Hand-over after the visit to a glass-fibre mill. The mill runs its own trucks and pays for its own repairs. It wants driverless, laser-guided straddle stackers to take pallets from the lines into racks. We would build 200 a year.

What it must do:
- Lift 1,500 kg, with the load centre 500 mm from the fork heel, to 2.9 m in under 35 s.
- Travel at 1 m/s and work an 8-hour shift: ten pallets an hour, 60 m there and back.
- Straddle pallets 1,200 mm wide and 1,000 deep. Lowered forks: tops at most 95 mm up, at most 760 over the pair.

What it must fit:
- Doors 2,400 mm high; aisles that allow a truck 1,700 wide and a turning radius of 2,300.
- An upper floor that limits the empty truck to 1,400 kg.
- Reflectors already on the walls, centred 2.1 m above the floor.
- Charging docks, 24 V and 80 A, on the truck's right, seen from the end opposite the forks: two sprung floor blades, 40 mm apart, that make contact 50 mm above the floor.
- Floor joints with steps up to 5 mm. Fibre dust everywhere.

People walk in the same aisles, so ISO 3691-4 applies. The mill's fitters want ordinary spares, and must be able to change the battery with their own lift truck, which has a single tine of 125 x 45 mm. They have no crane.

Price: the mill will pay about €35,000 a truck, so our works cost should stay near €20,000.

Our shop makes welded steel trucks. The lathe takes 500 mm between centres, and there is €10,000 for tooling on the whole product.

---

**Astride the pallet**

The heaviest case is 1,500 kg at full height, 500 mm out from the fork heel. A counterbalanced truck needs no legs, but with the load 600 ahead of its front axle and ballast 700 behind, it takes 1,500 x 600 / 700 = 1,290 kg just to balance. The whole truck may weigh 1,400. So the load stays between the wheels: one driven wheel in front and a leg on each side of the pallet.

The legs are 100 x 80 x 10 box section in S355. I estimate 800 kg on each once the truck's own weight is added. At the bulkhead that gives 7.8 kN x 999 mm / 64.6 cm³ = 121 MPa. Each leg ends in two 85 mm polyurethane rollers on a bogie, because a single roller would take the whole 800 kg and these are rated 700. The bogie swings 5 degrees each way, so the rollers can differ by 9 mm in height over a floor joint.

**Getting to 2.9 m under a 2.4 m door**

A single-stage mast would stand above 3 m. I use two stages: the rods lift the inner mast by 1,430, and two leaf chains over sheaves under its head lift the carriage as far again. The rails are rolled mast channel, 135 x 55 x 15. The load puts 9.8 kN m into the outer pair, or 4.9 kN m / 110 cm³ = 45 MPa. Each guide roller sees about 15 kN against 60 static.

One central cylinder would fill the space the chains and leads need, and would bend the head plate over 258 mm to each rail. Two side cylinders stand only 98 from the rail webs, so I take those. Payload and carriage count twice and the inner mast once: 2 x 1,645 + 195 = 3,485 kg, or 34 kN. Two 40 mm bores need 136 bar; relief is at 180. The pack's 7.5 l/min raises the rods at 50 mm/s and the forks at 100.

The 36 mm rod is 1,568 long and buckles at 68 kN, taken as pinned at both ends. At relief it carries 22.6 kN, so it has the factor of about 3 that cylinder makers ask for. A 30 mm rod would buckle at 33, only 1.5 times the load. No stop tube fits between this rod and the 40 mm bore, so a piston 244 long ends the stroke at the rod's guide; a glued stud joins it to the rod. Barrel and rod are 1,672 and 1,568 long, too long for our lathe, so I buy honed tube and ground shaft, saw them to length, tap the rod's ends and grind the seal lead-ins. The pistons and the short ends are turned. The head floats by 2 mm on the rods, so the rollers and side pads guide the mast, not the rods.

The forks are 160 x 60 x 10 box section, mitred at the heel with a plate in the joint and a strap on each side. Each takes 7.35 kN x 500 / 66.8 cm³ = 55 MPa. Solid forks would do, but the tip sensors' leads run inside these.

**One wheel to drive and steer**

Two differential wheels would need two traction drives. One steered wheel does it with one, and at 90 degrees it turns the truck about the middle of the bogie line.

Traction: 4.8 N m x 30 x 0.9 = 130 N m, or 1,130 N at the 230 mm tyre. Rolling at 2 % takes 2,750 x 9.81 x 0.02 = 540 N. At 1 m/s the motor runs at 2,500 rpm of its 3,000. The gearbox is rated 450 N m; the motor's peak is 390, but in a stop gear losses raise the brake's 420 to 420 / 0.9 = 467. The maker must allow that, or the brake must be weaker.

Steering: turning on the spot at the tyre's full 1,200 kg needs roughly 0.6 x 11.8 kN x 17.5 mm = 124 N m. The 400 W motor, its 40:1 reducer and an 18 to 88 gear pair give 215. The crossed roller bearing sees an equivalent 36 kN from wheel load and side grip, against 135 static.

Unsprung castors could lift the drive wheel off an uneven floor, so the two beside it are sprung: 1,500 N each, 10 mm either way.

**People, dust and the dock**

The brake holds back 420 / 0.115 = 3,650 N, which slows the laden truck at 1.33 m/s². With 10 mm to trip and 0.15 s of delay it stops in 55 mm from 0.2 m/s and in 89 from 0.3. The bumper gives 120. Above those speeds the safety scanner in front has to stop the truck. As drawn it scans over 310 mm up and misses the standard's lying test body, 200 high; it must scan between that and the bumper's top at 175. Contact strips cover the bumper's corners, and rubber edges run along the legs.

At each chain's fixed end a sprung disc drops when that chain goes slack, and that bars lowering and travel.

The blades need contacts 50 mm above the floor. I hang them in a side box on two pins, riding on its own small castors, so that their height follows the floor and a bump swings the box up instead of lifting the truck. The shoes are copper on a phenolic plate, and a contactor in the positive lead keeps them dead away from the dock.

The computer, safety controller and radio sit in a folded-sheet cabinet with a filtered fan. An arch of 45 mm tube above it carries the navigation scanner, whose window lies from 2,084 to 2,138.

**What the price decides**

Gel cells instead of lithium, hydraulics instead of screws, and laser-cut plate and sawn sections welded together, which need jigs but no dies. An injection tool for a hood 900 wide would swallow the tooling money, and a folded steel hood can't take the curves; I vacuum-form 4 mm ABS over one raised tool. Motors, gearbox, castors, rollers and bearings are catalogue items the mill can reorder.

**Leads, build and repair**

The traction motor turns with the wheel, so its leads rise and loop freely over the steering axis. The carriage's three 6 mm leads run over a middle pulley at a radius of 55, nine times their diameter, and a sprung clamp keeps them taut as the chains stretch. Steel pipes feed the cylinders from a tee beside the battery.

We weld and paint the frames first. Then come bogies and castors, cylinders, the carriage into the inner mast from below, and both into the outer mast from above. Power pack, drive panel and the finished drive unit follow, then cabinet, bumper and side box. Battery, console and hood go on last because they come off first. Two stirrups on the battery tray have openings of 134 x 55 for the mill's tine. The battery rises 255, still 58 under the cabinet, and backs out on the side opposite the side box.

**Check**

- 1,500 kg to 2.9 m: not shown yet; to be measured. Empty, the fork tops reach 85 + 2 x 1,430 = 2,945. Under load the rails turn by 4.9 kN m x 3.1 m / 1.56 MN m² = 0.0097 rad, which is 12 mm at the fork tips, 1,235 ahead of them. Legs and cross beam give 5.7 at the rollers, which is 7 at the tips. The forks add 4, and roller play, chains and tyres 3 each: 32 in all, which leaves 2,913. The spare 13 rests on estimates and is gone after 0.7 % of chain wear, so the anchors need resetting, and the stroke must grow if more sag is measured. With a stroke of 1,400 the forks would stop at 2,885 even when empty.
- Lift time: met, 2,860 / 100 = 29 s of the 35 by pump flow.
- Travel at 1 m/s: met in a free field. In turns, in a short field or with forks up the truck is held to 0.2, forks first to 0.3. That costs throughput: ten pallets an hour leave 360 s each, and 60 m at 0.2 would take 300, so the cycle has to be worked out on the mill's routes.
- Shift: to be tested. I estimate 420 W on average, 3.4 kWh of the battery's 5.0.
- Pallet: met. 1,280 between the leg cheeks, but 1,266 at the bogie pins' ends, so 33 a side; the forks are 1,070 long for its 1,000.
- Forks: met, 85 of 95 high and 690 of 760 over the heel straps.
- Width 1,536 of 1,700 over the safety edges, height 2,147 of 2,400, turning radius about 2,030 of 2,300: met.
- Mass: about 1,250 kg of 1,400, met by estimate; to be weighed.
- Reflectors: met with the mast down. Raised, the mast and load hide those behind, one more reason to creep. Whether enough stay in view has to be worked out from the mill's layout.
- Dock height and blade spacing: met by geometry, 50 up and 40 apart. Battery change: to be tested, because the cabinet's three conduits hang over the battery's way out and must be tied aside. Charging at 80 A: to be tested, if the cell maker allows it on 210 Ah of gel; otherwise the dock's current must come down.
- Floor joints: missed from a standstill, to be tested rolling. If a roller of each leg meets a sharp 5 mm step at once, the laden truck needs 2 x 3.9 kN x 20 / 37.5 = 4.2 kN, and the drive's peak gives 390 / 0.115 = 3.4. It has to cross with some way on: at 0.2 m/s it carries 2,750 x 0.2² / 2 = 55 J, and the step takes 2 x 3.9 kN x 5 mm = 39 J. So the control must back the truck off by 80 mm from a joint that it has stopped against, and take it at 0.2 m/s; it doesn't do so yet. A leg's rollers stand 108 apart and touch the step 20 before its edge, so one that is already over stays up.
- Dust: to be tested.
- ISO 3691-4: missed toward the forks, for want of safety scanners there, and in front until the scanner sits lower. The rest is to be tested, with side stability at full height.
- Spares: met for wheels, bearings, seals and motors, and for inputs and lamps, which hang on a catalogue CAN module because a board of our own could only come from us. Missed for side pads, contact shoes, sheaves and steering gears, which have to come from us; may they?
- Works cost and tooling: not costed; both have to be, against €20,000 and €10,000, before release. The choices under the price heading serve both.

No safety scanner looks toward the forks, and the photo sensors there aren't safety-rated, hence 0.3 m/s. That can still crush someone against a rack, so safety scanners must watch that side too. A lowered pallet reaches up to 142 mm past the leg tips and would hide part of the way from a single one, so I expect one on each leg; where they see past legs and pallet has to be worked out.

Weak spots: a pallet that stops where the heel flap trips stands 32 mm out and adds 6 % to the fork moment, which makes 59 MPa. The castor shims have to come out by hand as the drive tyre wears, at a limit still to be set.

To the mill: the model that follows doesn't have the fork-side scanners or the lowered front one yet, and they hold up its release.

design.py (build123d, millimetres) builds the pieces and their assembly, and ends with product, the parts list, where each made piece names the folder of its shop programs. Its other words: bodies: what moves as one, the first standing still; joins: how the copies of a body hold; joints: a tree, each at 0 in the pose drawn; stops: copies that meet at the end of a range; couples: gears, screws, belts and cables; followers: pushed along until they touch; rolls: how it runs on the floor; springs: their two ends; cables: drawn only; order: each copy with the way it comes from, and how far; show: about six seconds of the product at work; along: threaded on before the wire is fixed; slings: cloth or cord fast to two bodies; carries: the load of its use; yearly: how many are made in a year; spec: the ratings, loads, sizes and flows of such a product; drives: what moves each axis; tools: tool points with their payload; unit: two parts of one bought reducer or screw. Part 1 of 8:

FILE: design.py
"""Laser-guided straddle stacker: 1500 kg to 2.9 m. The drive end faces -y; y = 0 is the front of the outer rails."""

import functools
import math

from build123d import *


# Chassis
HALF = 450  # half the width of skirt and hood
NOSE_Y = -600
CORNER_R = 115
SKIRT_T, SKIRT_LOW, SKIRT_TOP = 12, 40, 250
BAY_HALF = HALF - SKIRT_T  # plates that are let into the skirt
WALL_T, WALL_HALF, WALL_TOP_HALF, WALL_TOP = 12, 470, 445, 828  # bulkhead
GUSSET_HIGH, GUSSET_LOW = 322, 150
DECK_Z, DECK_T, DECK_REAR = 197, 20, -218
DECK_TOP = DECK_Z + DECK_T
WELL_R, WELL_STOP_R, WELL_STOP_ANGLE = 152, 128, 130  # the gear case meets the step 5 degrees past its range
PARTITION_T = 8
FLOOR_Z, FLOOR_T = 45, 10  # battery floor
LEAD_HOLE, SMALL_HOLE = 16, 12  # for sensor leads
LEAD_X, LEAD_Y, LEAD_Z = 405, 80, 70  # way of the legs' leads through the cross beam
BUMPER_LEAD_X, BUMPER_LEAD_Y, BUMPER_LEAD_Z = 175, -552, 135
SLOTS, SLOT_W, SLOT_H, SLOT_PITCH, SLOT_Z = 15, 14, 75, 32, 640  # 150 cm2 under the battery's lid, where gel cells need 42
CROWN_SLOT_XS, CROWN_SLOT_H, CROWN_SLOT_Z = (-352, -320, 320, 352), 50, 790  # these air the top of the hood

# Straddle legs: 1280 clear, for a 1200 pallet
BEAM_Z, BEAM_H, BEAM_W, BOX_WALL, BOX_R = 25, 80, 160, 10, 15
BEAM_TOP = BEAM_Z + BEAM_H
LEG_X, LEG_W, LEG_L = 700, 100, 900
CHEEK_T, CHEEK_FROM, TIP_Y, CHEEK_LOW, CHEEK_TOP = 10, 800, 1130, 15, 120
LEG_CAP_T, LEG_SENSOR_Z = 6, 82
TIP_BAR_W, TIP_BAR_T, TIP_BAR_Y = 20, 8, TIP_Y - 32  # across each leg's tip, between the cheeks
LOAD_D, LOAD_W, LOAD_PITCH, LOAD_SHIM = 85, 80, 108, 1.5  # load rollers
BOGIE_Y, BOGIE_Z, BOGIE_T, BOGIE_HALF, BOGIE_HORN, BOGIE_SWING = 999, 50, 8, 74, 55, 5  # each pair rocks on one pin, and shares the leg's load
LOAD_YS = (BOGIE_Y - LOAD_PITCH / 2, BOGIE_Y + LOAD_PITCH / 2)
BOGIE_IN = LOAD_W / 2 + LOAD_SHIM  # inner faces of its plates
AXLE_D, AXLE_END, BOGIE_SPARE = 20, 16, 3  # the pin's spare length takes up the tolerances of tube and cheeks
B6204 = (20, 47, 14)
EDGE_FROM, EDGE_TO, EDGE_W, EDGE_H, EDGE_Z, EDGE_YS = 110, 790, 18, 26, 78, (150, 450, 750)

# Mast
RAIL_D, RAIL_W, RAIL_T = 135, 55, 15
OUTER_X, OUTER_TOP = 325, 1985  # back of the outer channel
STAGE = 59  # from the back of one channel to the next
INNER_X, INNER_Y, INNER_LOW, INNER_TOP = OUTER_X - STAGE, 15, 115, 2048
STROKE = 1430
ROLLER_D, ROLLER_BORE, ROLLER_W = 104.6, 40, 30  # 0.4 of play in the channel
PIN_SPIGOT, PIN_COLLAR, PIN_END, PAD_T = 20, 5, 41, 2.7  # the rails are welded in a jig, and each pad is set to leave 0.3 where they are tightest
PAD_D, PAD_L, PAD_M, PAD_SCREW_L, PAD_LOCK_L = 25, 16, 12, 16, 12  # a set screw in the pin moves the pad by 2.7 either way, and a second locks it
PAD_BACK = PIN_END + PAD_T - PAD_L
MAST_ROLLER_ZS, CARRIAGE_ROLLER_ZS = (185, 515), (200, 505)
FOOT_BAR_Z, FOOT_BAR_H = 115, 70  # with the mast up, it ends 11 under the carriage's leads
RAIL_RIB_T, RAIL_RIB_TOP, RAIL_RIB_LOW, RAIL_RIB_HOOK = 20, 300, 50, 14  # two ribs lead each rear flange into the beam's rear web
STOP_L, STOP_H, STOP_T, STOP_PITCH, STOP_Z, STOP_GAP = 60, 25, 30, 34, 130, 5
TIE_Z, TIE_H, TIE_T, TIE_HALF = 1698, 70, 20, 390
HEAD_TOP, HEAD_T, HEAD_HALF, HEAD_FRONT, HEAD_REAR = 2035, 40, 392, -40, 135
HEAD_Z = HEAD_TOP - HEAD_T
HEAD_FIT_UP = 1.5  # round the inner rails, where they slide into the plate
BAND_H, BAND_T, BAND_R, BAND_REAR = 70, 15, 36, 110
FLAG_Z, FLAG_T, FLAG_H, FLAG_SCREW_X, FLAG_SCREW_PITCH = 1705, 5, 60, 16, 20
VANE_W, VANE_H, VANE_T, VANE_LAP, VANE_TOP = 50, 130, 5, 10, 1745  # it covers the mast sensor until the forks are 320 up
MAST_SENSOR_M, MAST_SENSOR_L, MAST_SENSOR_X, MAST_SENSOR_Z, MAST_SENSOR_GAP = 18, 50, 186, 1730, 4.5
MAST_SENSOR_REACH = TIE_T + INNER_Y - VANE_T - MAST_SENSOR_GAP
MAST_GUARD_T, MAST_GUARD_R, MAST_GUARD_LOW, MAST_GUARD_STEP, MAST_GUARD_TOP = 4, 10, 790, 1114, 1162  # a clear screen from bulkhead to cabinet keeps hands out of the mast
MAST_GUARD_XS, MAST_GUARD_EDGE, MAST_GUARD_HOLE = (-180, 0, 180), 16, 7  # its holes leave it room to expand
CHAIN_X, SHEAVE_Y, SHEAVE_Z, CHAIN_R = 120, 80, 1892, 55
CHAIN_PITCH, CHAIN_D, CHAIN_PLATE, CHAIN_LACING = 15.875, 15.1, 2.4, (-5, 0, 5)  # leaf chain BL534, ISO 4347 LH1034: pitch, greatest plate height, and the three plates of its end link
SHEAVE_D, SHEAVE_TREAD, SHEAVE_W, SHEAVE_GAP, SHEAVE_CHEEK_T = 116, 95, 40, 45, 10
SHEAVE_CHEEK_W, SHEAVE_SPACER, SHEAVE_SPARE = 84, 2, 1.5  # the pin's spare length takes up the welded cheeks' tolerance
KEEPER_T, KEEPER_Z = 8, SHEAVE_Z + 66  # 3.4 over the chain and 8 over the flanges: a slack chain can't climb out
B6305 = (25, 62, 17)
PULLEY_Z, PULLEY_W, PULLEY_CHEEK_T, PULLEY_CHEEK_W, PULLEY_PIN = 1922, 39, 5, 60, 12
PULLEY_KEEPER_Z = PULLEY_Z + SHEAVE_D / 2 + 2  # a slack lead can't leave its groove
LUG, LUG_T, TIE_LUG_Z, CARRIAGE_LUG_Z, BLOCK_W, BLOCK_PITCH = 50, 20, 1720, 215, 84, 56
LEDGE, LEDGE_T, LEDGE_PITCH = 20, 8, 64  # the anchor blocks bear up against these
CHAIN_PIN = 6
CLAMP_L, CLAMP_W, CLAMP_T, CLAMP_PITCH, TRAILING_D, TRAILING_PITCH = 70, 25, 20, 52, 6, 10.5  # for the carriage's three drag-chain leads, which bend round 9 diameters
SLIDER_X, SLIDER_BACK, SLIDER_TAIL, SLIDER_TRAVEL = 64, 14, 30, (-15, 35)  # their sprung clamp on the carriage follows 2 % of chain wear
LEAD_LUG_Z, LEAD_LUG_T = 485, 15
ANCHOR_M, ANCHOR_L, ANCHOR_D, ANCHOR_HEAD, ANCHOR_EYE, ANCHOR_SLOT, ANCHOR_UP = 16, 110, 32, 35, 27.5, 2.6, 18  # the comb ends 0.8 under the chain's second link; ANCHOR_UP: from the lug to the head
ANCHOR_NUT, ANCHOR_LOCK, COMB_DEPTH = 14.8, 8, 18
CUP_D, CUP_BORE, CUP_H, CUP_FLOOR = 36, 29, 40, 6
SLACK_DISC_D, SLACK_DISC_T, SLACK_Y = 92, 3, 38  # a slack chain lets its disc drop straight away from the sensor above it, to five times its range
PROXIMITY_L, PROXIMITY_GAP = 70, 2  # M12 x 1 inductive sensors, range 4
CHAIN_SENSOR_REACH = LUG_T + CUP_H - PROXIMITY_GAP
WIRE_X, WIRE_PITCH = -272, 78  # draw-wire encoder

# Lift cylinders
CYL_X, CYL_Y, CYL_OD, CYL_BORE, ROD_D = 357, 50, 50, 40, 36
CYL_PAD_T, CYL_SPIGOT = 15, 20
CYL_Z = BEAM_TOP + CYL_PAD_T
CYL_TOP, GLAND_D, GLAND_H, GLAND_M, GLAND_PITCH, GLAND_L, NECK_H = 1925, 60, 24, 54, 1.5, 20, 65
BUSH_D, BUSH_H, SEAL_ROOM, O_RING = 49, 24, 8, (45, 2)  # the rod's guide
BASE_H, BASE_PLUG, PORT_Z = 50, 8, 140
NECK_Z = CYL_TOP - GLAND_H - NECK_H
BREATHER_UP = 13.5  # in the neck, under the guide: it vents the rod's side
PISTON_SEAT, PISTON_SEAL_ID, PISTON_WASHER_T, PISTON_STUD_L = 8, 30, 5, 50
WEAR_RING_UP, WEAR_RING_H, WEAR_RING_T = 18, 10, 1.5
NECK_RELIEF, NECK_THROAT = 41.4, 40.6  # the piston's seal passes the breather untouched, and a cone closes it in before it meets the barrel
LEAD_IN, LEAD_IN_L = 0.5, 2  # ground on barrel and rod, which are too long for the lathe; the rod's seals go on over a cone that is screwed into its end
ROD_FLOAT, ROD_COLLAR_D, ROD_FLANGE, ROD_FLANGE_T, ROD_SINK = 2, 18, 25, 4, 18  # the head floats on the rods, so that only its rollers guide the mast
ROD_COLLAR_L = HEAD_T - ROD_SINK + 0.5
PISTON_Z = CYL_Z + BASE_H + BASE_PLUG + PISTON_WASHER_T
BUSH_Z = CYL_TOP - GLAND_H - GLAND_L - BUSH_H
ROD_Z = BUSH_Z - STROKE  # the piston reaches up to here, and ends the stroke at the guide
RING_T, RING_Z, RING_SCREW_XS = 12, 1740, (-14, 18)
PORT_M, PORT_PITCH, PORT_L, PORT_FLAT, PORT_FLAT_H = 14, 1.5, 12, 6, 26  # M14 x 1.5 ports to ISO 9974, each on a milled face
ELBOW_REACH, ELBOW_ARM, ELBOW_NUT_H, UNION_L, PIPE_D = 28, 30, 7, 30, 10
PIPE_X, PIPE_TOP, PIPE_HOLE, PIPE_CLAMP_SCREW = CYL_X + CYL_OD / 2 - PORT_FLAT + ELBOW_REACH, 592, 34, 16  # every joint lies beyond the battery's ends
TEE_W, TEE_H, TEE_T, TEE_BORE_UP, TEE_SCREWS = 70, 45, 35, 13, [(-22, -15), (22, 15)]
RELIEF_BAR = 180
PIPE_Y = -WALL_T - TEE_BORE_UP

# Carriage, 407 over its bars as class 2, and forks
CARRIAGE_X, CARRIAGE_T, CARRIAGE_FRONT = INNER_X - STAGE, 20, 45
BAR_Y, BAR_T, BAR_H, BAR_LOW, BAR_SPAN = 160, 20, 100, 150, 407
FORK_X, FORK_W, FORK_H, FORK_WALL, FORK_R, FORK_Z = 255, 160, 60, 10, 15, 25
FORK_Y, FORK_L, NOSE_L, NOSE_W, NOSE_H, NOSE_T = BAR_Y + BAR_T, 1070, 110, 116, 48, 5
KNEE_T = 8  # plate in the heel's mitre
KNEE_SHIFT = KNEE_T / math.sqrt(2)
FORK_STRAP_T, FORK_STRAP_L = 10, 220  # a strap bridges the mitre on each side
SHANK_L = BAR_LOW + BAR_SPAN - FORK_Z - KNEE_SHIFT
NOSE_AT = FORK_Y + FORK_H + FORK_L - NOSE_L
BLADE_L = NOSE_AT - FORK_Y - KNEE_SHIFT
TIP_SENSOR_Z = FORK_Z + FORK_H - (NOSE_H + NOSE_T) / 2
FORK_LEAD_Z = 300
HEEL_T, HEEL_W, HEEL_H, HEEL_Y, HEEL_LOW = 6, 300, 130, 278, 100  # pallet flap: it trips after 12, and has 32 more to go before the shanks take the pallet
HEEL_PIVOT, HEEL_SWING, HEEL_ARM_X = (205, 490), 10, 45
HEEL_X, HEEL_Z, SPIGOT_D, SPIGOT_H = 110, 205, 22, 10  # its springs
HEEL_CAM = ((155, 12.7), (162, 8.6), (162, -1))  # ramp and dwell on the arm: radius, and angle ahead of the pivot
HEEL_ROLLER, HEEL_SHELF_T = (170, 330), 6
HINGE_PIN, HINGE_LUG_T, HINGE_LEAF_T, HINGE_PLAY = 12, 10, 6, 0.5  # hinges of flap and side box
HINGE_GRIP = HINGE_LUG_T + HINGE_LEAF_T + 2 * HINGE_PLAY
SWITCH_SET = 5.5  # holes for the heel switch's M4 screws: it is set by 0.75 either way
JUNCTION_W, JUNCTION_H, JUNCTION_D, JUNCTION_PITCH = 84, 66, 48, 98
JUNCTION_GLAND_L, JUNCTION_GLAND_PITCH, JUNCTION_GLAND_UP = 16, 26, 18  # six M12 glands: three on top, two on the left and one on the right

# Drive unit
DRIVE_Y = -403
WHEEL_D, WHEEL_W, HUB_D = 230, 70, 170
HUB_GRIP = 0.2  # interference in the press-on tyre's band
AXLE_Z = WHEEL_D / 2
HUB_PILOT, HUB_PCD, HUB_SCREWS, HUB_FACE, HUB_WEB = 50, 80, 6, 10, 14
CASE_NEAR, CASE_FAR, CASE_R, LAY_X = 44, 126, 82, 72
FLANGE_Z, FLANGE_D, FLANGE_PCD, FLANGE_ANGLES = 238, 236, 208, (75, 120, 160, 200, 240, 285)
MODULE, GEAR_TEETH, PINION_TEETH, BACKLASH = 3, 88, 18, 0.2
GEAR_Z, GEAR_W, GEAR_HUB, GEAR_HUB_D, GEAR_SINK = 260, 24, 2, 160, 9
PINION_X = MODULE * (GEAR_TEETH + PINION_TEETH) / 2
PINION_HUB_D, PINION_HUB_H, PINION_BORE, KEY_W, KEY_UP = 40, 22, 22, 6, 2.5
ENCODER_BORE, ENCODER_SHOULDER, ENCODER_KEY_W, ENCODER_KEY_UP = 12, 16, 4, 1.5
PINION_WASHER, ENCODER_WASHER = (8, 32, 4), (4, 20, 3)  # screw, diameter and thickness: each clamps its pinion up against the shaft's shoulder
SLEWING_Z = GEAR_Z + GEAR_W + GEAR_HUB
PLATE_Z, PLATE_T, PLATE_L, PLATE_W, PLATE_HOLE, PLATE_SEAT = 311, 20, 414, 310, 192, 3
PLATE_TOP = PLATE_Z + PLATE_T
POST_D, POST_X, POST_Y, POST_SPIGOT = 40, 150, 125, 20
SMALL_PILOT, SMALL_FLANGE, SMALL_PITCH = 70, 90, 78  # flange of reducer and angle encoder
NECK_TOP, NECK_PCD = 345, 90
ADAPTOR_D, ADAPTOR_H, ADAPTOR_LIP, ADAPTOR_SEAT = 176, 30, 4, 6
MOTOR_Z = NECK_TOP - ADAPTOR_LIP + ADAPTOR_H
MOTOR_FRAME, MOTOR_PILOT, MOTOR_PCD, MOTOR_FLANGE, MOTOR_L, MOTOR_SHAFT = 130, 110, 145, 14, 175, 22  # 130 servo flange
BEVEL_RATIO, TOP_RATIO, STEER_RATIO = 5, 6, 40
CASTOR_X, SHIM_T = 295, 2  # the castors are sprung, and leave the drive wheel 580 kg at least on a level floor; the shims come out as its tyre wears

# Battery, power pack and drive panel
CELL_L, CELL_W, CELL_H, CELLS, POLE_Y, POLE_H = 158, 61, 567, 12, 50, 12  # BS traction cells, gel
TRAY_T, TRAY_H, TRAY_Y, TRAY_SCREW_X, TRAY_SCREW_PITCH, TRAY_EAR = 3, 625, -129, 412, 50, 80
TRAY_L, TRAY_W = CELLS * CELL_W + 2 * TRAY_T + 2, CELL_L + 2 * TRAY_T + 2
CELL_Z = FLOOR_Z + FLOOR_T + TRAY_T
TRAY_LEAD = 20
STIRRUP_T, STIRRUP_W, STIRRUP_LAP, STIRRUP_BAR, TINE_W, TINE_H, TINE_UP = 6, 160, 23, 20, 134, 55, 19  # a lift truck's 125 x 45 fork goes through both stirrups from the left
BATTERY_LIFT = 255  # it lifts the battery over skirt and hood tabs, 58 under the cabinet, and backs out
LID_T, LID_GAP, LID_LIP, LID_FLANGE = 2, 12, 34, 32  # the lid stays the tray's top, and leads the gas to the bulkhead's slots
LID_Z = CELL_Z + TRAY_H + LID_GAP
LID_SCREW_X, LID_SCREW_DOWN, LID_STAY_X, LID_STAY_UP = 150, 24, 260, 19
PLUG_X, PLUG_Z, PLUG_L, PLUG_W, PLUG_T, PLUG_PITCH, PLUG_POLES = 270, 765, 65, 55, 26, 29, 26  # battery connector, about its mating face
LINK_T = 4
UPRIGHT_X, FOOT_SCREW_X, FOOT_SCREW_PITCH = 218, 268, 220  # the pack's bracket and the drive panel
PACK_X, PACK_T, PACK_Z, PACK_PITCH, MANIFOLD_H, PACK_FLANGE = 311, 6, 492, 82, 60, 104
TANK_W, TANK_L, TANK_H, TANK_LOW, TANK_NECK = 166, 200, 195, -255, 110  # 6 l; the cylinders take 3.6
PANEL_T, PANEL_W, PANEL_TOP, PANEL_CORNER, UNIT_FOOT = 4, 300, 710, 20, 4
BRACE_T, BRACE_W, BRACE_Y, BRACE_FOOT_X, BRACE_Z = 4, 25, 105, -86, 695  # two braces tie the panel's top to the drive plate; the places of their screws
STUD_H = 10
UNITS = {  # y and z of the middle; width, height and depth; studs in each row; fins
    "traction": (-478, 575, 130, 200, 70, (5,), 8),
    "steering": (-320, 600, 100, 150, 45, (5,), 6),
    "pump": (-485, 350, 115, 160, 55, (4,), 7),
    "contactor": (-375, 430, 60, 110, 60, (2,), 0),
    "fuses": (-325, 305, 120, 100, 35, (5, 5), 0),
    "signals": (-290, 440, 56, 130, 35, (3,), 0),
}

# Hood
HOOD_T, HOOD_TOP, HOOD_KNEE, HOOD_DRAFT, HOOD_EDGE_R = 4, 830, 420, 3, 50
HOOD_FRONT_R, HOOD_SIDE_R, HOOD_CROWN_R, HOOD_CROWN_Y = 3200, 12000, 1100, -300
HOOD_LOW, HOOD_REAR = SKIRT_TOP + 1, -WALL_T - 1
SCOOP_R, SCOOP_Z, SCOOP_Y, SCOOP_LEAN, SCOOP_FLARE, SCOOP_BLEND = 118, 540, -564, 6, 10, 12
HOOD_SCREW_DOWN = 42  # below the scoop's centre
TAB_YS, TAB_W, TAB_H, TAB_T, TAB_HOLE = (-420, -110), 40, 50, 6, 32
STAY_T, STAY_W, STAY_SCREW_X, STAY_SCREW_Y = 6, 60, 16, -535
NOTCH_X, NOTCH_Y, NOTCH_W, NOTCH_R = -65, -268, 144, 32  # the hood comes off round knob and conduits
CONSOLE_W, CONSOLE_Y, CONSOLE_T, CONSOLE_LOW, CONSOLE_SCREW_X, CONSOLE_SCREW_Z = 310, -280, 5, 755, 125, 775
CONSOLE_TOP = HOOD_TOP - HOOD_T - 1
FUSE_AT, FUSE_L, FUSE_PITCH, FUSE_FOOT = (85, -215), 90, 104, 5  # main fuse, under the console
KNOB_AT, KNOB_D = (-52, -215), 92
CONDUIT_D, CONDUIT_HOLE, HARNESS_H = 24, 32, 40
CONDUITS = [((-108, -115), (-130, -215)), ((-64, -115), (-84, -215)), ((-22, -65), (-22, -110))]  # at the hood, at the cabinet
CRADLE_X, CRADLE_Y, CRADLE_L, CRADLE_W, CRADLE_H, CRADLE_T, CRADLE_PITCH = 268, -200, 200, 96, 24, 2, 140
RATING_Y, RATING_UP, RATING_W, RATING_H, RATING_T = -90, 195, 100, 140, 3  # rating plate, on the right side
RATING_SCREWS = [(-40, 0), (40, 0)]

# Safety scanner
GUARD_X, GUARD_Z, GUARD_W, GUARD_H, GUARD_T = -280, 165, 170, 207, 4
GUARD_SCREWS = [(-35, 14), (40, 14), (70, 62)]
GUARD_PEG, GUARD_NOTCH = (70, 190), 20  # the top screw is tapped in the plate, and pegs the hood's front
EYE_W, EYE_D, EYE_H, EYE_Y, EYE_Z = 102, 105, 152, -690, 216
EYE_SCREWS, EYE_LEAD_Z = [(-20, 25), (20, 62)], 234
HOLDER_T, HOLDER_Z, HOLDER_TOP, HOLDER_FRONT, HOLDER_LIP = 3, 192, 296, -756, 28
LIP_SLOT_W, LIP_SLOT_H, LIP_SLOT_Z = 20, 10, 18  # clear of the bend

# Bumper
BUMPER_Y, BUMPER_Z, BUMPER_H, BUMPER_HALF, BUMPER_T = -990, 30, 145, 345, 4
BUMPER_TRAVEL = 120  # the laden truck stops in 55 from 0.2 m/s and in 90 from 0.3, with 10 to trip and 0.15 s of delay; above that the scanner stops it
BUMPER_MID = BUMPER_Z + BUMPER_H / 2
LOOP_T, LOOP_FROM, LOOP_WIDE, LOOP_R, LOOP_BACK, LOOP_BACK_R = 0.8, 285, 571, 206, 548, 51  # spring band: 600 MPa and 56 N at full travel, 770 MPa when its flank is 90 in
LOOP_SCREW_XS, LOOP_SCREW_PITCH, SKIN_T = (299, 329), 112, 5
EAR_T, EAR_W, EAR_H, EAR_SCREW_X, EAR_SCREW_ZS, LOOP_CLAMP_W, LOOP_CLAMP_T = 10, 42, 120, 475, (-48, -16, 16, 48), 30, 2
LOOP_END_Y = NOSE_Y + CORNER_R - EAR_T
SKIN_END_X, SKIN_LEAD = HALF + EAR_W + 4, (-470, 169)  # y and z of its lead's hole in the skirt
PUSH_X, PUSH_D, PUSH_TAIL, RIB_HALF, RIB_W, RIB_H, RIB_T = 295, 20, 16, 311, 50, 25, 3
PUSH_END = -650  # at full travel the rods end just ahead of the castors' sweep
PUSH_L = PUSH_END - BUMPER_Y - RIB_T
GUIDE_T, GUIDE_HALF, GUIDE_LOW, GUIDE_HIGH, GUIDE_END_T = 4, 36, 28, 25, 12  # a channel between two plates, about the rod
GUIDE_L = NOSE_Y - BUMPER_Y - RIB_H - BUMPER_TRAVEL - 3
GUIDE_FOOT_TOP, GUIDE_SCREWS = 56, [(-22, 42), (22, 42)]
GUIDE_CHANNEL = GUIDE_L - 2 * GUIDE_END_T
NOSE_BUSH, FOOT_BUSH = (PUSH_D, 23, 11.5, 30, 1.5), (PUSH_TAIL, 18, 12, 24, 1)  # PTFE-lined: bore, outside, length, flange and its thickness
CAM_D, CAM_L, CAM_NECK_D, CAM_NECK, CAM_BAND = 52, 45, 28, 10, 16  # its band covers the sensor only while the bumper is out
CAM_Y = NOSE_Y - GUIDE_L + GUIDE_END_T + NOSE_BUSH[4]
PUSH_SHOULDER = CAM_Y - BUMPER_Y - RIB_T
SLEEVE_D, SLEEVE_SEAT = 24, 25  # inside the spring, it holds the rear bush out from the skirt
SLEEVE_L = NOSE_Y - CAM_Y - CAM_L - BUMPER_TRAVEL - FOOT_BUSH[4]
BUMPER_SPRING_L = NOSE_Y - GUIDE_END_T - CAM_Y - CAM_NECK - CAM_BAND
BUMPER_SENSOR_Y, BUMPER_SENSOR_REACH = CAM_Y + CAM_NECK + 7, GUIDE_HALF - CAM_D / 2 - PROXIMITY_GAP

# Side box with the charging contacts. It swings up on two pins, so that a bump doesn't put the truck on its castors.
BOX_FROM, BOX_TO, BOX_Y, BOX_L, BOX_LOW, BOX_TOP, BOX_T = 468, 728, -265, 270, 62, 192, 2
BOX_BASE_T, BOX_BASE_L, BOX_LIP, BOX_SCREW_PITCH, BOX_LIP_Z = 5, 256, 112, 220, 98
BOX_BACK, BOX_PIVOT_Z, BOX_HINGE_Y, BOX_SWING = 24, 75, 100, (-3, 8)  # the pins lie midway between the skirt and the base's back
CHARGER_AT = (548, -217)  # charging contactor
BOX_CASTORS = [(548, -342), (636, -192)]
BOX_LEAD = (-196, 135)  # y and z
CONTACT_AT, CONTACT_PITCH, CONTACT_W, CONTACT_L, CONTACT_H, CONTACT_SLEEVE, CONTACT_SCREW_Y = (655, -325), 40, 20, 70, 25, 16, -15  # the shoes stand 12 below the cover, for the dock's sprung blades
INSULATOR_W, INSULATOR_L, INSULATOR_T, INSULATOR_PITCH = 80, 116, 10, 98

# Cabinet
CAB_HALF, CAB_FRONT, CAB_REAR, CAB_LOW, CAB_TOP, CAB_T, ROOF_T = 375, -360, -70, 1090, 1665, 2, 3
CAB_FLOOR, CAB_ROOF = CAB_LOW + 16, CAB_TOP - ROOF_T  # inner faces
FRAME_Y, MULLION, FRAME_RIM = -339.5, 64, 30
DOOR_D, DOOR_GAP, PIVOT_IN, PIVOT_D = 16, 1, 9, 5
DOOR_W, DOOR_H = CAB_HALF - DOOR_GAP, CAB_ROOF - CAB_FLOOR - 2 * DOOR_GAP
DOOR_OPEN, STRAP_XS, STRAP_Z, STRAP_W, STRAP_T, STRAP_TAB, STRAP_TAB_T = 100, (20, 246), 1350, 15, 1.5, 32, 5  # a strap stops each door
GASKET_T, GASKET_W, TONGUE_T, TONGUE_RAMP = 25, 12, 3, 30  # the shut door squeezes the soft foam by a quarter
LATCH_X, LATCH_Z, LATCH_W, LATCH_L, LATCH_BARREL, LATCH_SCREWS = 66, 1445, 32, 212, 22, (-60, -165)
MOUNT_X, MOUNT_ZS, MOUNT_W, MOUNT_T = 298, (1150, 1620), 40, 6
SCREEN_Y, SCREEN_Z, SCREEN_W, SCREEN_H, SCREEN_RIM = -198, 1512, 228, 190, 13
SOCKET_AT, KEY_AT, STOP_AT, PANEL_HOLE = (-280, 1332), (-258, 1268), (-236, 1180), 22.3  # 22 mm panel holes to IEC 60947-5-1
VENT_X, VENT_Y, FILTER_T, FAN_GUARD_T = 255, -235, 10, 3
OUTLET_XS, OUTLET_Z, OUTLET_HOLE = (-36, 0, 36, -197, -CHAIN_X, CHAIN_X, MAST_SENSOR_X), 1628, 20.2  # M20 glands in the back wall, for the leads of carriage, draw wire, chain sensors and mast sensor
ANTENNA_X, ANTENNA_Y, ANTENNA_LEAN = 150, -160, 12
BACKPLATE_X, BACKPLATE_Z, BACKPLATE_W, BACKPLATE_H, BACKPLATE_T, BACKPLATE_PITCH = 188, 1385, 290, 420, 2.5, (264, 394)
STANDOFF_L, DIN_L, DIN_ZS, DIN_PITCH = 10, 250, (110, -110), 232  # top-hat rail 35 x 7.5 to IEC 60715
RAIL_UNITS = {  # rail and place on it; width, height and depth
    "Converter": (0, -82, 55, 125, 113),
    "Breaker-1": (0, -44, 18, 85, 70),
    "Breaker-2": (0, -25, 18, 85, 70),
    "Safety controller": (0, 20, 68, 99, 114),
    "Radio client": (0, 80, 45, 135, 105),
    "Ethernet switch": (1, -85, 30, 115, 70),
}
TERMINAL = (25, 60, 48)
COMPUTER_Z, COMPUTER_H, COMPUTER_PITCH, SOCKET_XS = 100, 150, (220, 110), range(-75, 76, 30)
BOARD_Z, BOARD_L, BOARD_W, BOARD_T, BOARD_PITCH = -105, 140, 90, 1.6, (130, 80)
BOARD_PLUGS = {"supply": (-53, -39), "chassis": (-26, -39), "carriage": (8, -39), "pendant": (42, -39), "bus": (-50, 39), "beacon": (-24, 39), "left": (-2, 39), "right": (20, 39), "key": (46, 39)}
GYRO_AT, GYRO_PITCH = (90, -240), 66

# Arch
ARCH_D, ARCH_WALL, ARCH_X, ARCH_Y, ARCH_KNEE, ARCH_TOP, ARCH_SLOPE = 45, 3, 284, -297, 1795, 1988, 42
ARCH_FOOT, ARCH_FOOT_T, ARCH_FOOT_PITCH, ARCH_LEAD, NAV_LEAD_X = 76, 5, 58, 22, 30
SHOULDER_L = (ARCH_TOP - ARCH_KNEE) / math.cos(math.radians(ARCH_SLOPE))
CROWN_HALF = ARCH_X - SHOULDER_L * math.sin(math.radians(ARCH_SLOPE))
TABLE_L, TABLE_W, TABLE_T, TABLE_PITCH, TABLE_GAP, NAV_PITCH = 136, 110, 4, (120, 80), 12, (60, 76)
TABLE_Z = ARCH_TOP + ARCH_D / 2
NAV_Z = TABLE_Z + 2 * TABLE_T + TABLE_GAP
BEACON_D, BEACON_H = 86, 46
LAMP_L, LAMP_PITCH, LAMP_UP = 116, 100, 8  # LAMP_UP: from the shoulder's middle
SENSOR_M = 12  # M12 x 1 sensors, antennas and beacon
SENSOR_NOSE, SENSOR_TAIL = 3.5, 27

# Sprung chassis castor, as sold
CASTOR_D = 125  # wheel diameter
CASTOR_W = 50  # tread width
CASTOR_H = 195  # height at mid-travel, floor to plate top
CASTOR_PL = 140  # plate length
CASTOR_PW = 110  # plate width
CASTOR_PT = 6  # plate thickness
CASTOR_HX = 105  # bolt holes apart, along the plate's length
CASTOR_HY = 80  # bolt holes apart, along its width
CASTOR_HOLE = 11  # bolt hole
CASTOR_OFF = 55  # axle behind the swivel axis
CASTOR_HUB = 54  # between the arm's cheeks
CASTOR_AXLE = 12  # axle bolt
CASTOR_T = 5  # sheet of fork and arm
CASTOR_RACE = 86  # diameter of the swivel bearing
CASTOR_RH = 14  # height of the swivel bearing
CASTOR_PIVOT = 25  # the arm's pivot, ahead of the swivel axis and level with the axle
CASTOR_SWING = 7  # degrees each way: 10 at the wheel
CASTOR_STOP = 47  # stop pin, above the pivot
CASTOR_SPRING = (28.5, 43.5, 80)  # bore, outside, fitted length; 98 N/mm, free 99.5
CASTOR_SPRING_Z = -70  # its axis
CASTOR_SEAT = CASTOR_PIVOT + CASTOR_T  # its seat on the arm
CASTOR_AXLE_Z = CASTOR_D / 2 - CASTOR_H

# Side box castor, as sold
BOX_CASTOR_D = 50  # wheel diameter
BOX_CASTOR_W = 20  # tread width
BOX_CASTOR_H = 70  # total height, floor to plate top
BOX_CASTOR_PL = 60  # plate length
BOX_CASTOR_PW = 60  # plate width
BOX_CASTOR_PT = 2  # plate thickness
BOX_CASTOR_HX = 48  # bolt holes apart, along the plate's length
BOX_CASTOR_HY = 48  # bolt holes apart, along its width
BOX_CASTOR_HOLE = 6.2  # bolt hole
BOX_CASTOR_OFF = 23  # axle behind the swivel axis
BOX_CASTOR_HUB = 25  # hub length, between the fork's legs
BOX_CASTOR_AXLE = 6  # axle bolt
BOX_CASTOR_T = 2  # fork sheet thickness
BOX_CASTOR_RACE = 40  # diameter of the swivel bearing
BOX_CASTOR_RH = 8  # height of the swivel bearing

# Slewing bearing, as sold
SLEWING_D = 115  # bore
SLEWING_OD = 240  # outer diameter
SLEWING_B = 28  # width
SLEWING_PITCH = 178  # rollers' circle
SLEWING_ROLLER = 11.2  # roller diameter, about
SLEWING_N = 12  # holes in each ring
SLEWING_PCI = 139  # inner ring's holes' circle
SLEWING_TH = 8  # inner ring's thread, right through
SLEWING_PCO = 217  # outer ring's holes' circle
SLEWING_HOLE = 9  # outer ring's screw hole
SLEWING_HEAD = 14  # counterbore diameter
SLEWING_SINK = 8.6  # counterbore depth

# Brake, as sold
BRAKE_OD = 128  # coil body's diameter
BRAKE_L = 48.4  # length from the mounting face
BRAKE_PCD = 112  # circle of the three mounting screws
BRAKE_HOLE = 6.4  # hole for a mounting screw
BRAKE_SLEEVE = 10  # diameter of the spacer sleeves round the screws
BRAKE_FLANGE = 0  # thickness of the steel flange on z = 0; 0 if the disc rubs on the machine's own face
BRAKE_DISC = 9  # friction disc's thickness
BRAKE_PLATE = 7  # armature plate's thickness
BRAKE_GAP = 0.2  # air gap when braked
BRAKE_BORE = 20  # hub's bore, H7
BRAKE_KEY = 6  # keyway's width
BRAKE_KH = 2.8  # keyway's depth in the hub
BRAKE_HUB = 34  # hub's outer diameter
BRAKE_HL = 20  # hub's length
BRAKE_WIRE = 1.8  # lead's outer diameter

# U-cup, as sold
ROD_SEAL_ID = 36  # rod diameter
ROD_SEAL_OD = 46  # groove diameter
ROD_SEAL_H = 7  # height of the seal

# Shoulder screw, as sold
GUIDE_SCREW_D = 10  # shoulder diameter, h8
GUIDE_SCREW_L = 120  # shoulder length, +0.25 / 0
GUIDE_SCREW_M = 8  # thread, major diameter
GUIDE_SCREW_PITCH = 1.25  # thread pitch
GUIDE_SCREW_B = 13  # thread length below the shoulder, neck included
GUIDE_SCREW_NECK = 6.25  # neck diameter between thread and shoulder
GUIDE_SCREW_NECKW = 2.8  # neck length, without thread
GUIDE_SCREW_RELIEF = 2  # grinding relief under the head, where the shoulder doesn't guide
GUIDE_SCREW_HEAD = 16  # head diameter
GUIDE_SCREW_K = 7  # head height
GUIDE_SCREW_HEX = 5  # hexagon socket, across flats
GUIDE_SCREW_SOCKET = 4.2  # socket depth

# Safety limit switch, as sold
LIMIT_W, LIMIT_T = 30, 16  # body across and thick
LIMIT_HEAD, LIMIT_TAIL = 8, 42  # body ahead of and behind the holes
LIMIT_PITCH, LIMIT_HOLE = 20, 4.3  # mounting holes
LIMIT_NOSE = 13  # end of the plunger's guide
LIMIT_REACH, LIMIT_ROLLER = 26, 12  # roller's axis when free, and its diameter
LIMIT_TRAVEL = 5.5  # the contacts open after 2
LIMIT_LEAD = (0, -34, 22)  # where the lead leaves
SWITCH_HOLES = [(-LIMIT_PITCH / 2, 0), (LIMIT_PITCH / 2, 0)]

# Emergency stop, as sold
EMERGENCY_STOP_D = 22  # threaded body in the hole
EMERGENCY_STOP_COLLAR = 29.5  # collar diameter
EMERGENCY_STOP_COLLAR_H = 11  # collar height
EMERGENCY_STOP_HEAD = 40  # mushroom head diameter
EMERGENCY_STOP_HEAD_H = 19  # head height
EMERGENCY_STOP_RISE = 39  # head's top above the panel, without a key
EMERGENCY_STOP_TRAVEL = 5  # travel to the latch
EMERGENCY_STOP_KEY_D = 0  # lock barrel in the head, 0 for twist release
EMERGENCY_STOP_PANEL = 2  # panel thickness that it is drawn for
EMERGENCY_STOP_MAX_PANEL = 5  # thickest panel
EMERGENCY_STOP_NUT = 29  # fixing ring diameter
EMERGENCY_STOP_NUT_H = 6  # fixing ring height
EMERGENCY_STOP_DEEP = 47  # depth behind the panel's front, without solder tabs
EMERGENCY_STOP_BLOCK_W = 10  # width of one contact block
EMERGENCY_STOP_BLOCK_L = 38  # length of the contact blocks
EMERGENCY_STOP_BLOCKS = 2  # contact blocks side by side
EMERGENCY_STOP_SCREW = 5.5  # head of a terminal screw, turned from behind (0: solder tabs)
EMERGENCY_STOP_TERM_W = 0  # solder tab's width (0: screw terminals)
EMERGENCY_STOP_TERM_T = 0  # solder tab's thickness
EMERGENCY_STOP_TERM_L = 0  # solder tab's length

# Key switch, as sold
KEY_SELECTOR_SWITCH_BEZEL = 30  # bezel diameter
KEY_SELECTOR_SWITCH_RIM = 9  # bezel height above the panel
KEY_SELECTOR_SWITCH_FACE = 19  # diameter of the turning part in the bezel
KEY_SELECTOR_SWITCH_TALL = 42  # highest point above the panel
KEY_SELECTOR_SWITCH_DRAWN = 45
KEY_SELECTOR_SWITCH_PANEL = 2  # panel thickness that the nut is drawn for
KEY_SELECTOR_SWITCH_BLOCKS = 2  # contact blocks, side by side
KEY_SELECTOR_SWITCH_DEPTH = 45  # depth behind the panel's front, without wires

# Fan, as sold
FAN_S = 120  # side of the square frame
FAN_T = 25  # depth of the frame
FAN_P = 105  # pitch of the four screw holes
FAN_HOLE = 4.3  # screw hole
FAN_FL = 4  # thickness of each of the two flanges
FAN_BORE = 115.6  # air duct's inner diameter
FAN_HUB = 42  # rotor hub's diameter
FAN_BLADES = 7  # blades
FAN_ARMS = 4  # struts that hold the motor
FAN_ARM = 3.4  # depth of the struts
FAN_WIRE = 1.5  # lead's outer diameter

# Grooved pin, as sold
GROOVED_PIN_D = 5  # shank and drilled hole
GROOVED_PIN_L = 10  # length under the head
GROOVED_PIN_OVER = 5.25  # diameter over the ridges beside the grooves, before it is driven
GROOVED_PIN_DK = 8.8  # head diameter
GROOVED_PIN_K = 3  # head height
GROOVED_PIN_C = 1.5  # length of the tapered tip

UP, DOWN, LEFT, RIGHT, FRONT, REAR = (0, 0, 1), (0, 0, -1), (-1, 0, 0), (1, 0, 0), (0, -1, 0), (0, 1, 0)
SIDES = (-1, 1)
ON = (Align.CENTER, Align.CENTER, Align.MIN)
CUT = Mode.SUBTRACT
PITCH = {3: 0.5, 4: 0.7, 5: 0.8, 6: 1, 8: 1.25, 10: 1.5, 12: 1.75, 16: 2}
CORE = {3: 2.5, 4: 3.3, 5: 4.2, 6: 5, 8: 6.8, 10: 8.5, 12: 10.2, 14: 12.5, 18: 17}  # tap drills; M14 is x 1.5, and M18 x 1
CLEAR = {3: 3.4, 4: 4.5, 5: 5.5, 6: 6.6, 8: 9, 10: 11, 12: 13.5, 16: 17.5}
CIRCLIPS = {20: (19, 1.2, 1.3), 25: (23.9, 1.2, 1.3), 40: (37.5, 1.75, 1.85), 12: (11.5, 1, 1.3), 6: (5, 0.7, 0.75)}  # DIN 471, the smallest DIN 6799: groove, ring, slot
CLINCH = {4: (5.4, 7.9, 2), 5: (6.4, 8.7, 2), 6: (8.7, 11, 4)}  # self-clinching nuts: hole, body, height


def sin(a):
    return math.sin(math.radians(a))


def cos(a):
    return math.cos(math.radians(a))


def at(x, y, z, way=UP, across=None):
    """The place whose z points along way, and whose x along across."""
    return Location(Plane((x, y, z), across or (REAR if abs(way[0]) > 0.9 else RIGHT), way))


def grid(dx, dy, x=0, y=0):
    """The corners of a rectangle about x, y."""
    return [(x + i * dx / 2, y + k * dy / 2) for i in SIDES for k in SIDES]


def circle_of(pcd, count, first=0):
    return [(pcd / 2 * cos(first + 360 * k / count), pcd / 2 * sin(first + 360 * k / count)) for k in range(count)]


def rounded_path(corners, closed):
    """Lines and arcs through corners (x, y) or (x, y, radius)."""
    points, edges, ends = [Vector(c[0], c[1]) for c in corners], [], []
    for k, p in enumerate(points):
        radius = corners[k][2] if len(corners[k]) > 2 and (closed or 0 < k < len(points) - 1) else 0
        if not radius:
            ends.append((p, None, p))
            continue
        a, b = (points[k - 1] - p).normalized(), (points[(k + 1) % len(points)] - p).normalized()
        half = math.acos(a.dot(b)) / 2
        ends.append((p + a * (radius / math.tan(half)), p + (a + b).normalized() * (radius / math.sin(half) - radius), p + b * (radius / math.tan(half))))
    for k, (start, mid, end) in enumerate(ends):
        if mid is not None:
            edges.append(Edge.make_three_point_arc(start, mid, end))
        following = ends[(k + 1) % len(ends)][0]
        if (closed or k < len(ends) - 1) and (following - end).length > 1e-6:
            edges.append(Edge.make_line(end, following))
    return edges


def outline(*corners):
    """A face through corners (x, y) or (x, y, radius)."""
    turning = sum(a[0] * b[1] - b[0] * a[1] for a, b in zip(corners, (*corners[1:], corners[0])))
    return Face(Wire(rounded_path(corners if turning > 0 else corners[::-1], True)))


def mirrored(*corners):
    """The corners of the right half, then those of the left."""
    return (*corners, *[(-c[0], *c[1:]) for c in corners[::-1]])


def strip(t, radius, *points):
    """Section of bent sheet t thick, whose middle runs through points; radius inside each bend, unless the point has its own."""
    line = [Vector(p[0], p[1]) for p in points]
    ways = [(b - a).normalized() for a, b in zip(line, line[1:])]
    faces = {}
    for side in SIDES:
        faces[side] = []
        for k, p in enumerate(line):
            a, b = ways[max(k - 1, 0)], ways[min(k, len(ways) - 1)]
            q = p + Vector(-a.Y - b.Y, a.X + b.X) * (side * t / 2 / (1 + a.dot(b)))
            inside = points[k][2] if len(points[k]) > 2 else radius
            faces[side].append((q.X, q.Y, 0 if k in (0, len(ways)) else inside + t * (side * a.cross(b).Z < 0)))
    return outline(*faces[1], *faces[-1][::-1])


def half_section(*points):
    """The face to revolve about z, through points (diameter, z)."""
    return Plane.XZ * outline(*[(p[0] / 2, *p[1:]) for p in points])


def holes(d, points):
    """Round holes in the open sketch."""
    with Locations(*points):
        Circle(d / 2, mode=CUT)


def drill(d, depth, *places):
    """Holes in the open part, each from its place down that place's z."""
    with Locations(*places):
        Cylinder(d / 2, depth, align=(Align.CENTER, Align.CENTER, Align.MAX), mode=CUT)


def tap(m, depth, *places, pitch=None):
    """Blind tapped holes, drilled three pitches deeper."""
    pitch = pitch or PITCH[m]
    drill(m, depth, *places)
    drill(CORE[m], depth + 3 * pitch, *places)


def block(x0, x1, y0, y1, z0, z1, mode=Mode.ADD):
    with Locations(((x0 + x1) / 2, (y0 + y1) / 2, (z0 + z1) / 2)):
        Box(abs(x1 - x0), abs(y1 - y0), abs(z1 - z0), mode=mode)


def boss(d, height, *places, mode=Mode.ADD):
    """Round bosses in the open part, each from its place up that place's z."""
    with Locations(*places):
        Cylinder(d / 2, height, align=ON, mode=mode)


def hexagon(flats):
    return outline(*circle_of(flats / cos(30), 6))


def box_section(w, h, wall, radius):
    with BuildSketch() as section:
        RectangleRounded(w, h, radius)
        RectangleRounded(w - 2 * wall, h - 2 * wall, radius - wall, mode=CUT)
    return section.sketch


def channel(w, h, wall):
    """Its back lies on y = 0, its legs point to +y."""
    return outline(*mirrored((w / 2, 0), (w / 2, h), (w / 2 - wall, h), (w / 2 - wall, wall)))

def involute_teeth(teeth):
    """Spur gear outline, 20 degrees, with a tooth on +x."""
    pitch = MODULE * teeth / 2
    base, root, tip = pitch * cos(20), pitch - 1.25 * MODULE, pitch + MODULE

    def flank(r, turn, side):
        pressure = math.acos(min(base / r, 1))
        half = (math.pi * MODULE / 2 - BACKLASH / 2) / (2 * pitch) + math.tan(math.radians(20)) - math.radians(20) - math.tan(pressure) + pressure
        return Vector(r * math.cos(turn + side * half), r * math.sin(turn + side * half))

    edges, low, step = [], max(base, root), 2 * math.pi / teeth
    for k in range(teeth):
        rise, fall = ([flank(r, k * step, side) for r in (low, (2 * low + tip) / 3, tip)] for side in SIDES)
        edges += [Edge.make_three_point_arc(*rise), Edge.make_line(rise[2], fall[2]), Edge.make_three_point_arc(*fall[::-1])]
        gap = [fall[0], *([flank(root, k * step, 1), flank(root, (k + 1) * step, -1)] if low > root else []), flank(low, (k + 1) * step, -1)]
        edges += [Edge.make_line(a, b) for a, b in zip(gap, gap[1:])]
    return Face(Wire(edges))


# ---- Standard parts


@functools.cache
def make_cap_screw(m, length):
    """ISO 4762."""
    head, key = {3: (5.5, 2.5), 4: (7, 3), 5: (8.5, 4), 6: (10, 5), 8: (13, 6), 10: (16, 8), 12: (18, 10)}[m]
    lead = min(0.12 * m, 0.6)
    with BuildPart() as screw:
        revolve(half_section((0, -length), (m - 2 * lead, -length), (m, lead - length), (m, 0), (head, 0), (head, 0.9 * m), (head - 0.2 * m, m), (0, m)), Axis.Z)
        extrude(Pos(0, 0, m) * hexagon(key), -0.55 * m, mode=CUT)
    return screw.part


@functools.cache
def make_button_screw(m, length):
    """ISO 7380."""
    head, key = {4: (7.6, 2.5), 5: (9.5, 3), 6: (10.5, 4), 8: (14, 5)}[m]
    lead, high = min(0.12 * m, 0.6), 0.55 * m
    with BuildPart() as screw:
        revolve(half_section((0, -length), (m - 2 * lead, -length), (m, lead - length), (m, 0), (head, 0), (head, 0.15 * high), (0.84 * head, 0.7 * high, 0.3 * m), (1.25 * key, high), (0, high)), Axis.Z)
        extrude(Pos(0, 0, high) * hexagon(key), -0.6 * high, mode=CUT)
    return screw.part


@functools.cache
def make_set_screw(m, length):
    """ISO 4026."""
    with BuildPart() as screw:
        revolve(half_section((0, -length), (m - 1.2, -length), (m, 0.6 - length), (m, 0), (0, 0)), Axis.Z)
        extrude(hexagon(m / 2), -m / 2, mode=CUT)
    return screw.part


@functools.cache
def make_nut(m, flats, high):
    with BuildPart() as nut:
        extrude(hexagon(flats), high)
        revolve(half_section((m, 0), (flats, 0), (1.2 * flats, 0.08 * flats), (1.2 * flats, high - 0.08 * flats), (flats, high), (m, high)), Axis.Z, mode=Mode.INTERSECT)
    return nut.part


@functools.cache
def make_lock_nut(m):
    """ISO 10511."""
    flats, hexagonal, high = {3: (5.5, 2.4, 4), 4: (7, 3.2, 5), 5: (8, 4.7, 6.2), 6: (10, 5.2, 7), 8: (13, 6.8, 9.2)}[m]
    with BuildPart() as nut:
        add(make_nut(m, flats, hexagonal))
        revolve(half_section((m, hexagonal), (0.94 * flats, hexagonal), (0.8 * flats, high), (m, high)), Axis.Z)
    return nut.part


@functools.cache
def make_clinch_nut(m):
    """On the sheet at z = 0."""
    hole, body, high = CLINCH[m]
    with BuildPart() as nut:
        revolve(half_section((m, -0.9), (hole, -0.9), (hole, 0), (body, 0), (body, high), (m, high)), Axis.Z)
    return nut.part


@functools.cache
def make_ring(bore, outside, length):
    """Washers, sleeves, standoffs and coil springs."""
    with BuildPart() as ring:
        revolve(half_section((bore, 0), (outside, 0), (outside, length), (bore, length)), Axis.Z)
    return ring.part


@functools.cache
def make_circlip(d):
    """DIN 471, sprung into its groove."""
    groove, t, _ = CIRCLIPS[d]
    wide, lug = 0.06 * d + 1.4, 0.1 * d + 2
    with BuildPart() as clip:
        with BuildSketch():
            with Locations((0, 0.2 * wide)):
                Circle(groove / 2 + 0.8 * wide)
            with Locations((0, -groove / 2 - lug)):
                Rectangle(2.6 * lug, groove / 2, align=(Align.CENTER, Align.MIN))
            Circle(groove / 2, mode=CUT)
            Rectangle(0.8 * lug, d, align=(Align.CENTER, Align.MAX), mode=CUT)
            holes(0.4 * lug, [(s * 0.85 * lug, -groove / 2 - lug / 2) for s in SIDES])
        extrude(amount=t)
    return clip.part


def make_e_clip():
    """DIN 6799, size 5; open toward +x."""
    groove, t, _ = CIRCLIPS[CHAIN_PIN]
    with BuildPart() as clip:
        add(make_ring(groove, 11, t))
        block(0, 11, -2.05, 2.05, 0, t, CUT)
    return clip.part


@functools.cache
def make_inner_ring(bore, outside, width):
    """Of a sealed bearing."""
    return make_ring(bore, bore + 0.32 * (outside - bore), width)


@functools.cache
def make_outer_ring(bore, outside, width, edge=0.3):
    """Of a sealed bearing, with its seals."""
    mid, rim = bore + 0.32 * (outside - bore) + 0.1, outside - 0.3 * (outside - bore)
    with BuildPart() as ring:
        revolve(half_section((mid, 0.3), (rim, 0.3), (rim, 0), (outside - 2 * edge, 0), (outside, edge), (outside, width - edge), (outside - 2 * edge, width), (rim, width), (rim, width - 0.3), (mid, width - 0.3)), Axis.Z)
    return ring.part


def make_o_ring(bore, cord):
    with BuildPart() as ring:
        Torus((bore + cord) / 2, cord / 2)
    return ring.part


def make_edge_grommet():
    """For a conduit through the cabinet's floor, which lies under z = 0."""
    with BuildPart() as grommet:
        revolve(half_section((CONDUIT_D + 1, -ROOF_T - 2), (CONDUIT_HOLE + 3, -ROOF_T - 2), (CONDUIT_HOLE + 3, -ROOF_T), (CONDUIT_HOLE, -ROOF_T), (CONDUIT_HOLE, 0), (CONDUIT_HOLE + 8, 0), (CONDUIT_HOLE + 5, 3), (CONDUIT_D + 1, 3)), Axis.Z)
    return grommet.part


@functools.cache
def make_cable_bush(hole, length):
    """Its flange stands on z = 0."""
    with BuildPart() as bush:
        revolve(half_section((hole - 4, -length), (hole - 1, -length), (hole, 1 - length), (hole, 0), (hole + 5, 0), (hole + 5, 2, 1), (hole - 4, 2, 1)), Axis.Z)
    return bush.part


def make_outlet_gland():
    """M20 cable gland, tightened; its sealing ring lies on z = 0."""
    with BuildPart() as gland:
        revolve(half_section((0, -8), (18.6, -8), (20, -7.3), (20, 0), (25, 0), (25, 1), (21.2, 1), (21.2, 7.5), (24, 7.5), (24, 27, 4), (0, 27)), Axis.Z)
        extrude(Pos(0, 0, 1) * hexagon(25), 5.5)
        extrude(Pos(0, 0, 7.5) * hexagon(25), 10)
        drill(13, 35, Pos(0, 0, 27))
    return gland.part


def make_photo_sensor():
    """Its nut bears on the inside of the wall, at z = 0."""
    with BuildPart() as sensor:
        boss(SENSOR_M, SENSOR_TAIL + SENSOR_NOSE, Pos(0, 0, -SENSOR_TAIL))
        extrude(hexagon(17), -4)
    return sensor.part


def make_proximity_sensor(m, length, reach):
    """Its nut bears on z = 0, and it looks down z."""
    with BuildPart() as sensor:
        boss(m, length, Pos(0, 0, -reach))
        extrude(hexagon({12: 17, 18: 24}[m]), 4)
    return sensor.part


def make_flanged_bush(bore, outside, length, flange, t):
    """As pressed in; its flange stands on z = 0."""
    with BuildPart() as bush:
        revolve(half_section((bore + 0.1, t - length), (outside - 0.6, t - length), (outside, t + 0.6 - length), (outside, 0), (flange, 0), (flange, t), (bore + 0.1, t)), Axis.Z)
    return bush.part


def make_castor_plate():
    with BuildPart() as plate:
        with Locations((0, 0, -CASTOR_PT / 2)):
            Box(CASTOR_PL, CASTOR_PW, CASTOR_PT)
        fillet(plate.edges().filter_by(Axis.Z), 2.5 * CASTOR_PT)
        with GridLocations(CASTOR_HX, CASTOR_HY, 2, 2):
            Hole(CASTOR_HOLE / 2)
        with Locations((0, 0, -CASTOR_PT)):  # upper ball race
            Cone(0.36 * CASTOR_RACE, 0.46 * CASTOR_RACE, 0.45 * CASTOR_RH, rotation=(180, 0, 0), align=(Align.CENTER, Align.CENTER, Align.MIN))
        floor = CASTOR_PT + CASTOR_RH + CASTOR_T
        with Locations((0, 0, -(floor + 0.2 + CASTOR_PT) / 2)):  # king pin, riveted under the fork
            Cylinder(CASTOR_AXLE / 2 + 1, floor + 0.2 - CASTOR_PT)
        with Locations((0, 0, -floor - 0.2)):
            Cone(0.8 * CASTOR_AXLE + 1, 0.6 * CASTOR_AXLE, 0.3 * CASTOR_AXLE, rotation=(180, 0, 0), align=(Align.CENTER, Align.CENTER, Align.MIN))
        Cylinder(0.8 * CASTOR_AXLE, CASTOR_PT / 2, mode=Mode.SUBTRACT)  # the pin's head lies sunk in the plate
    return plate.part
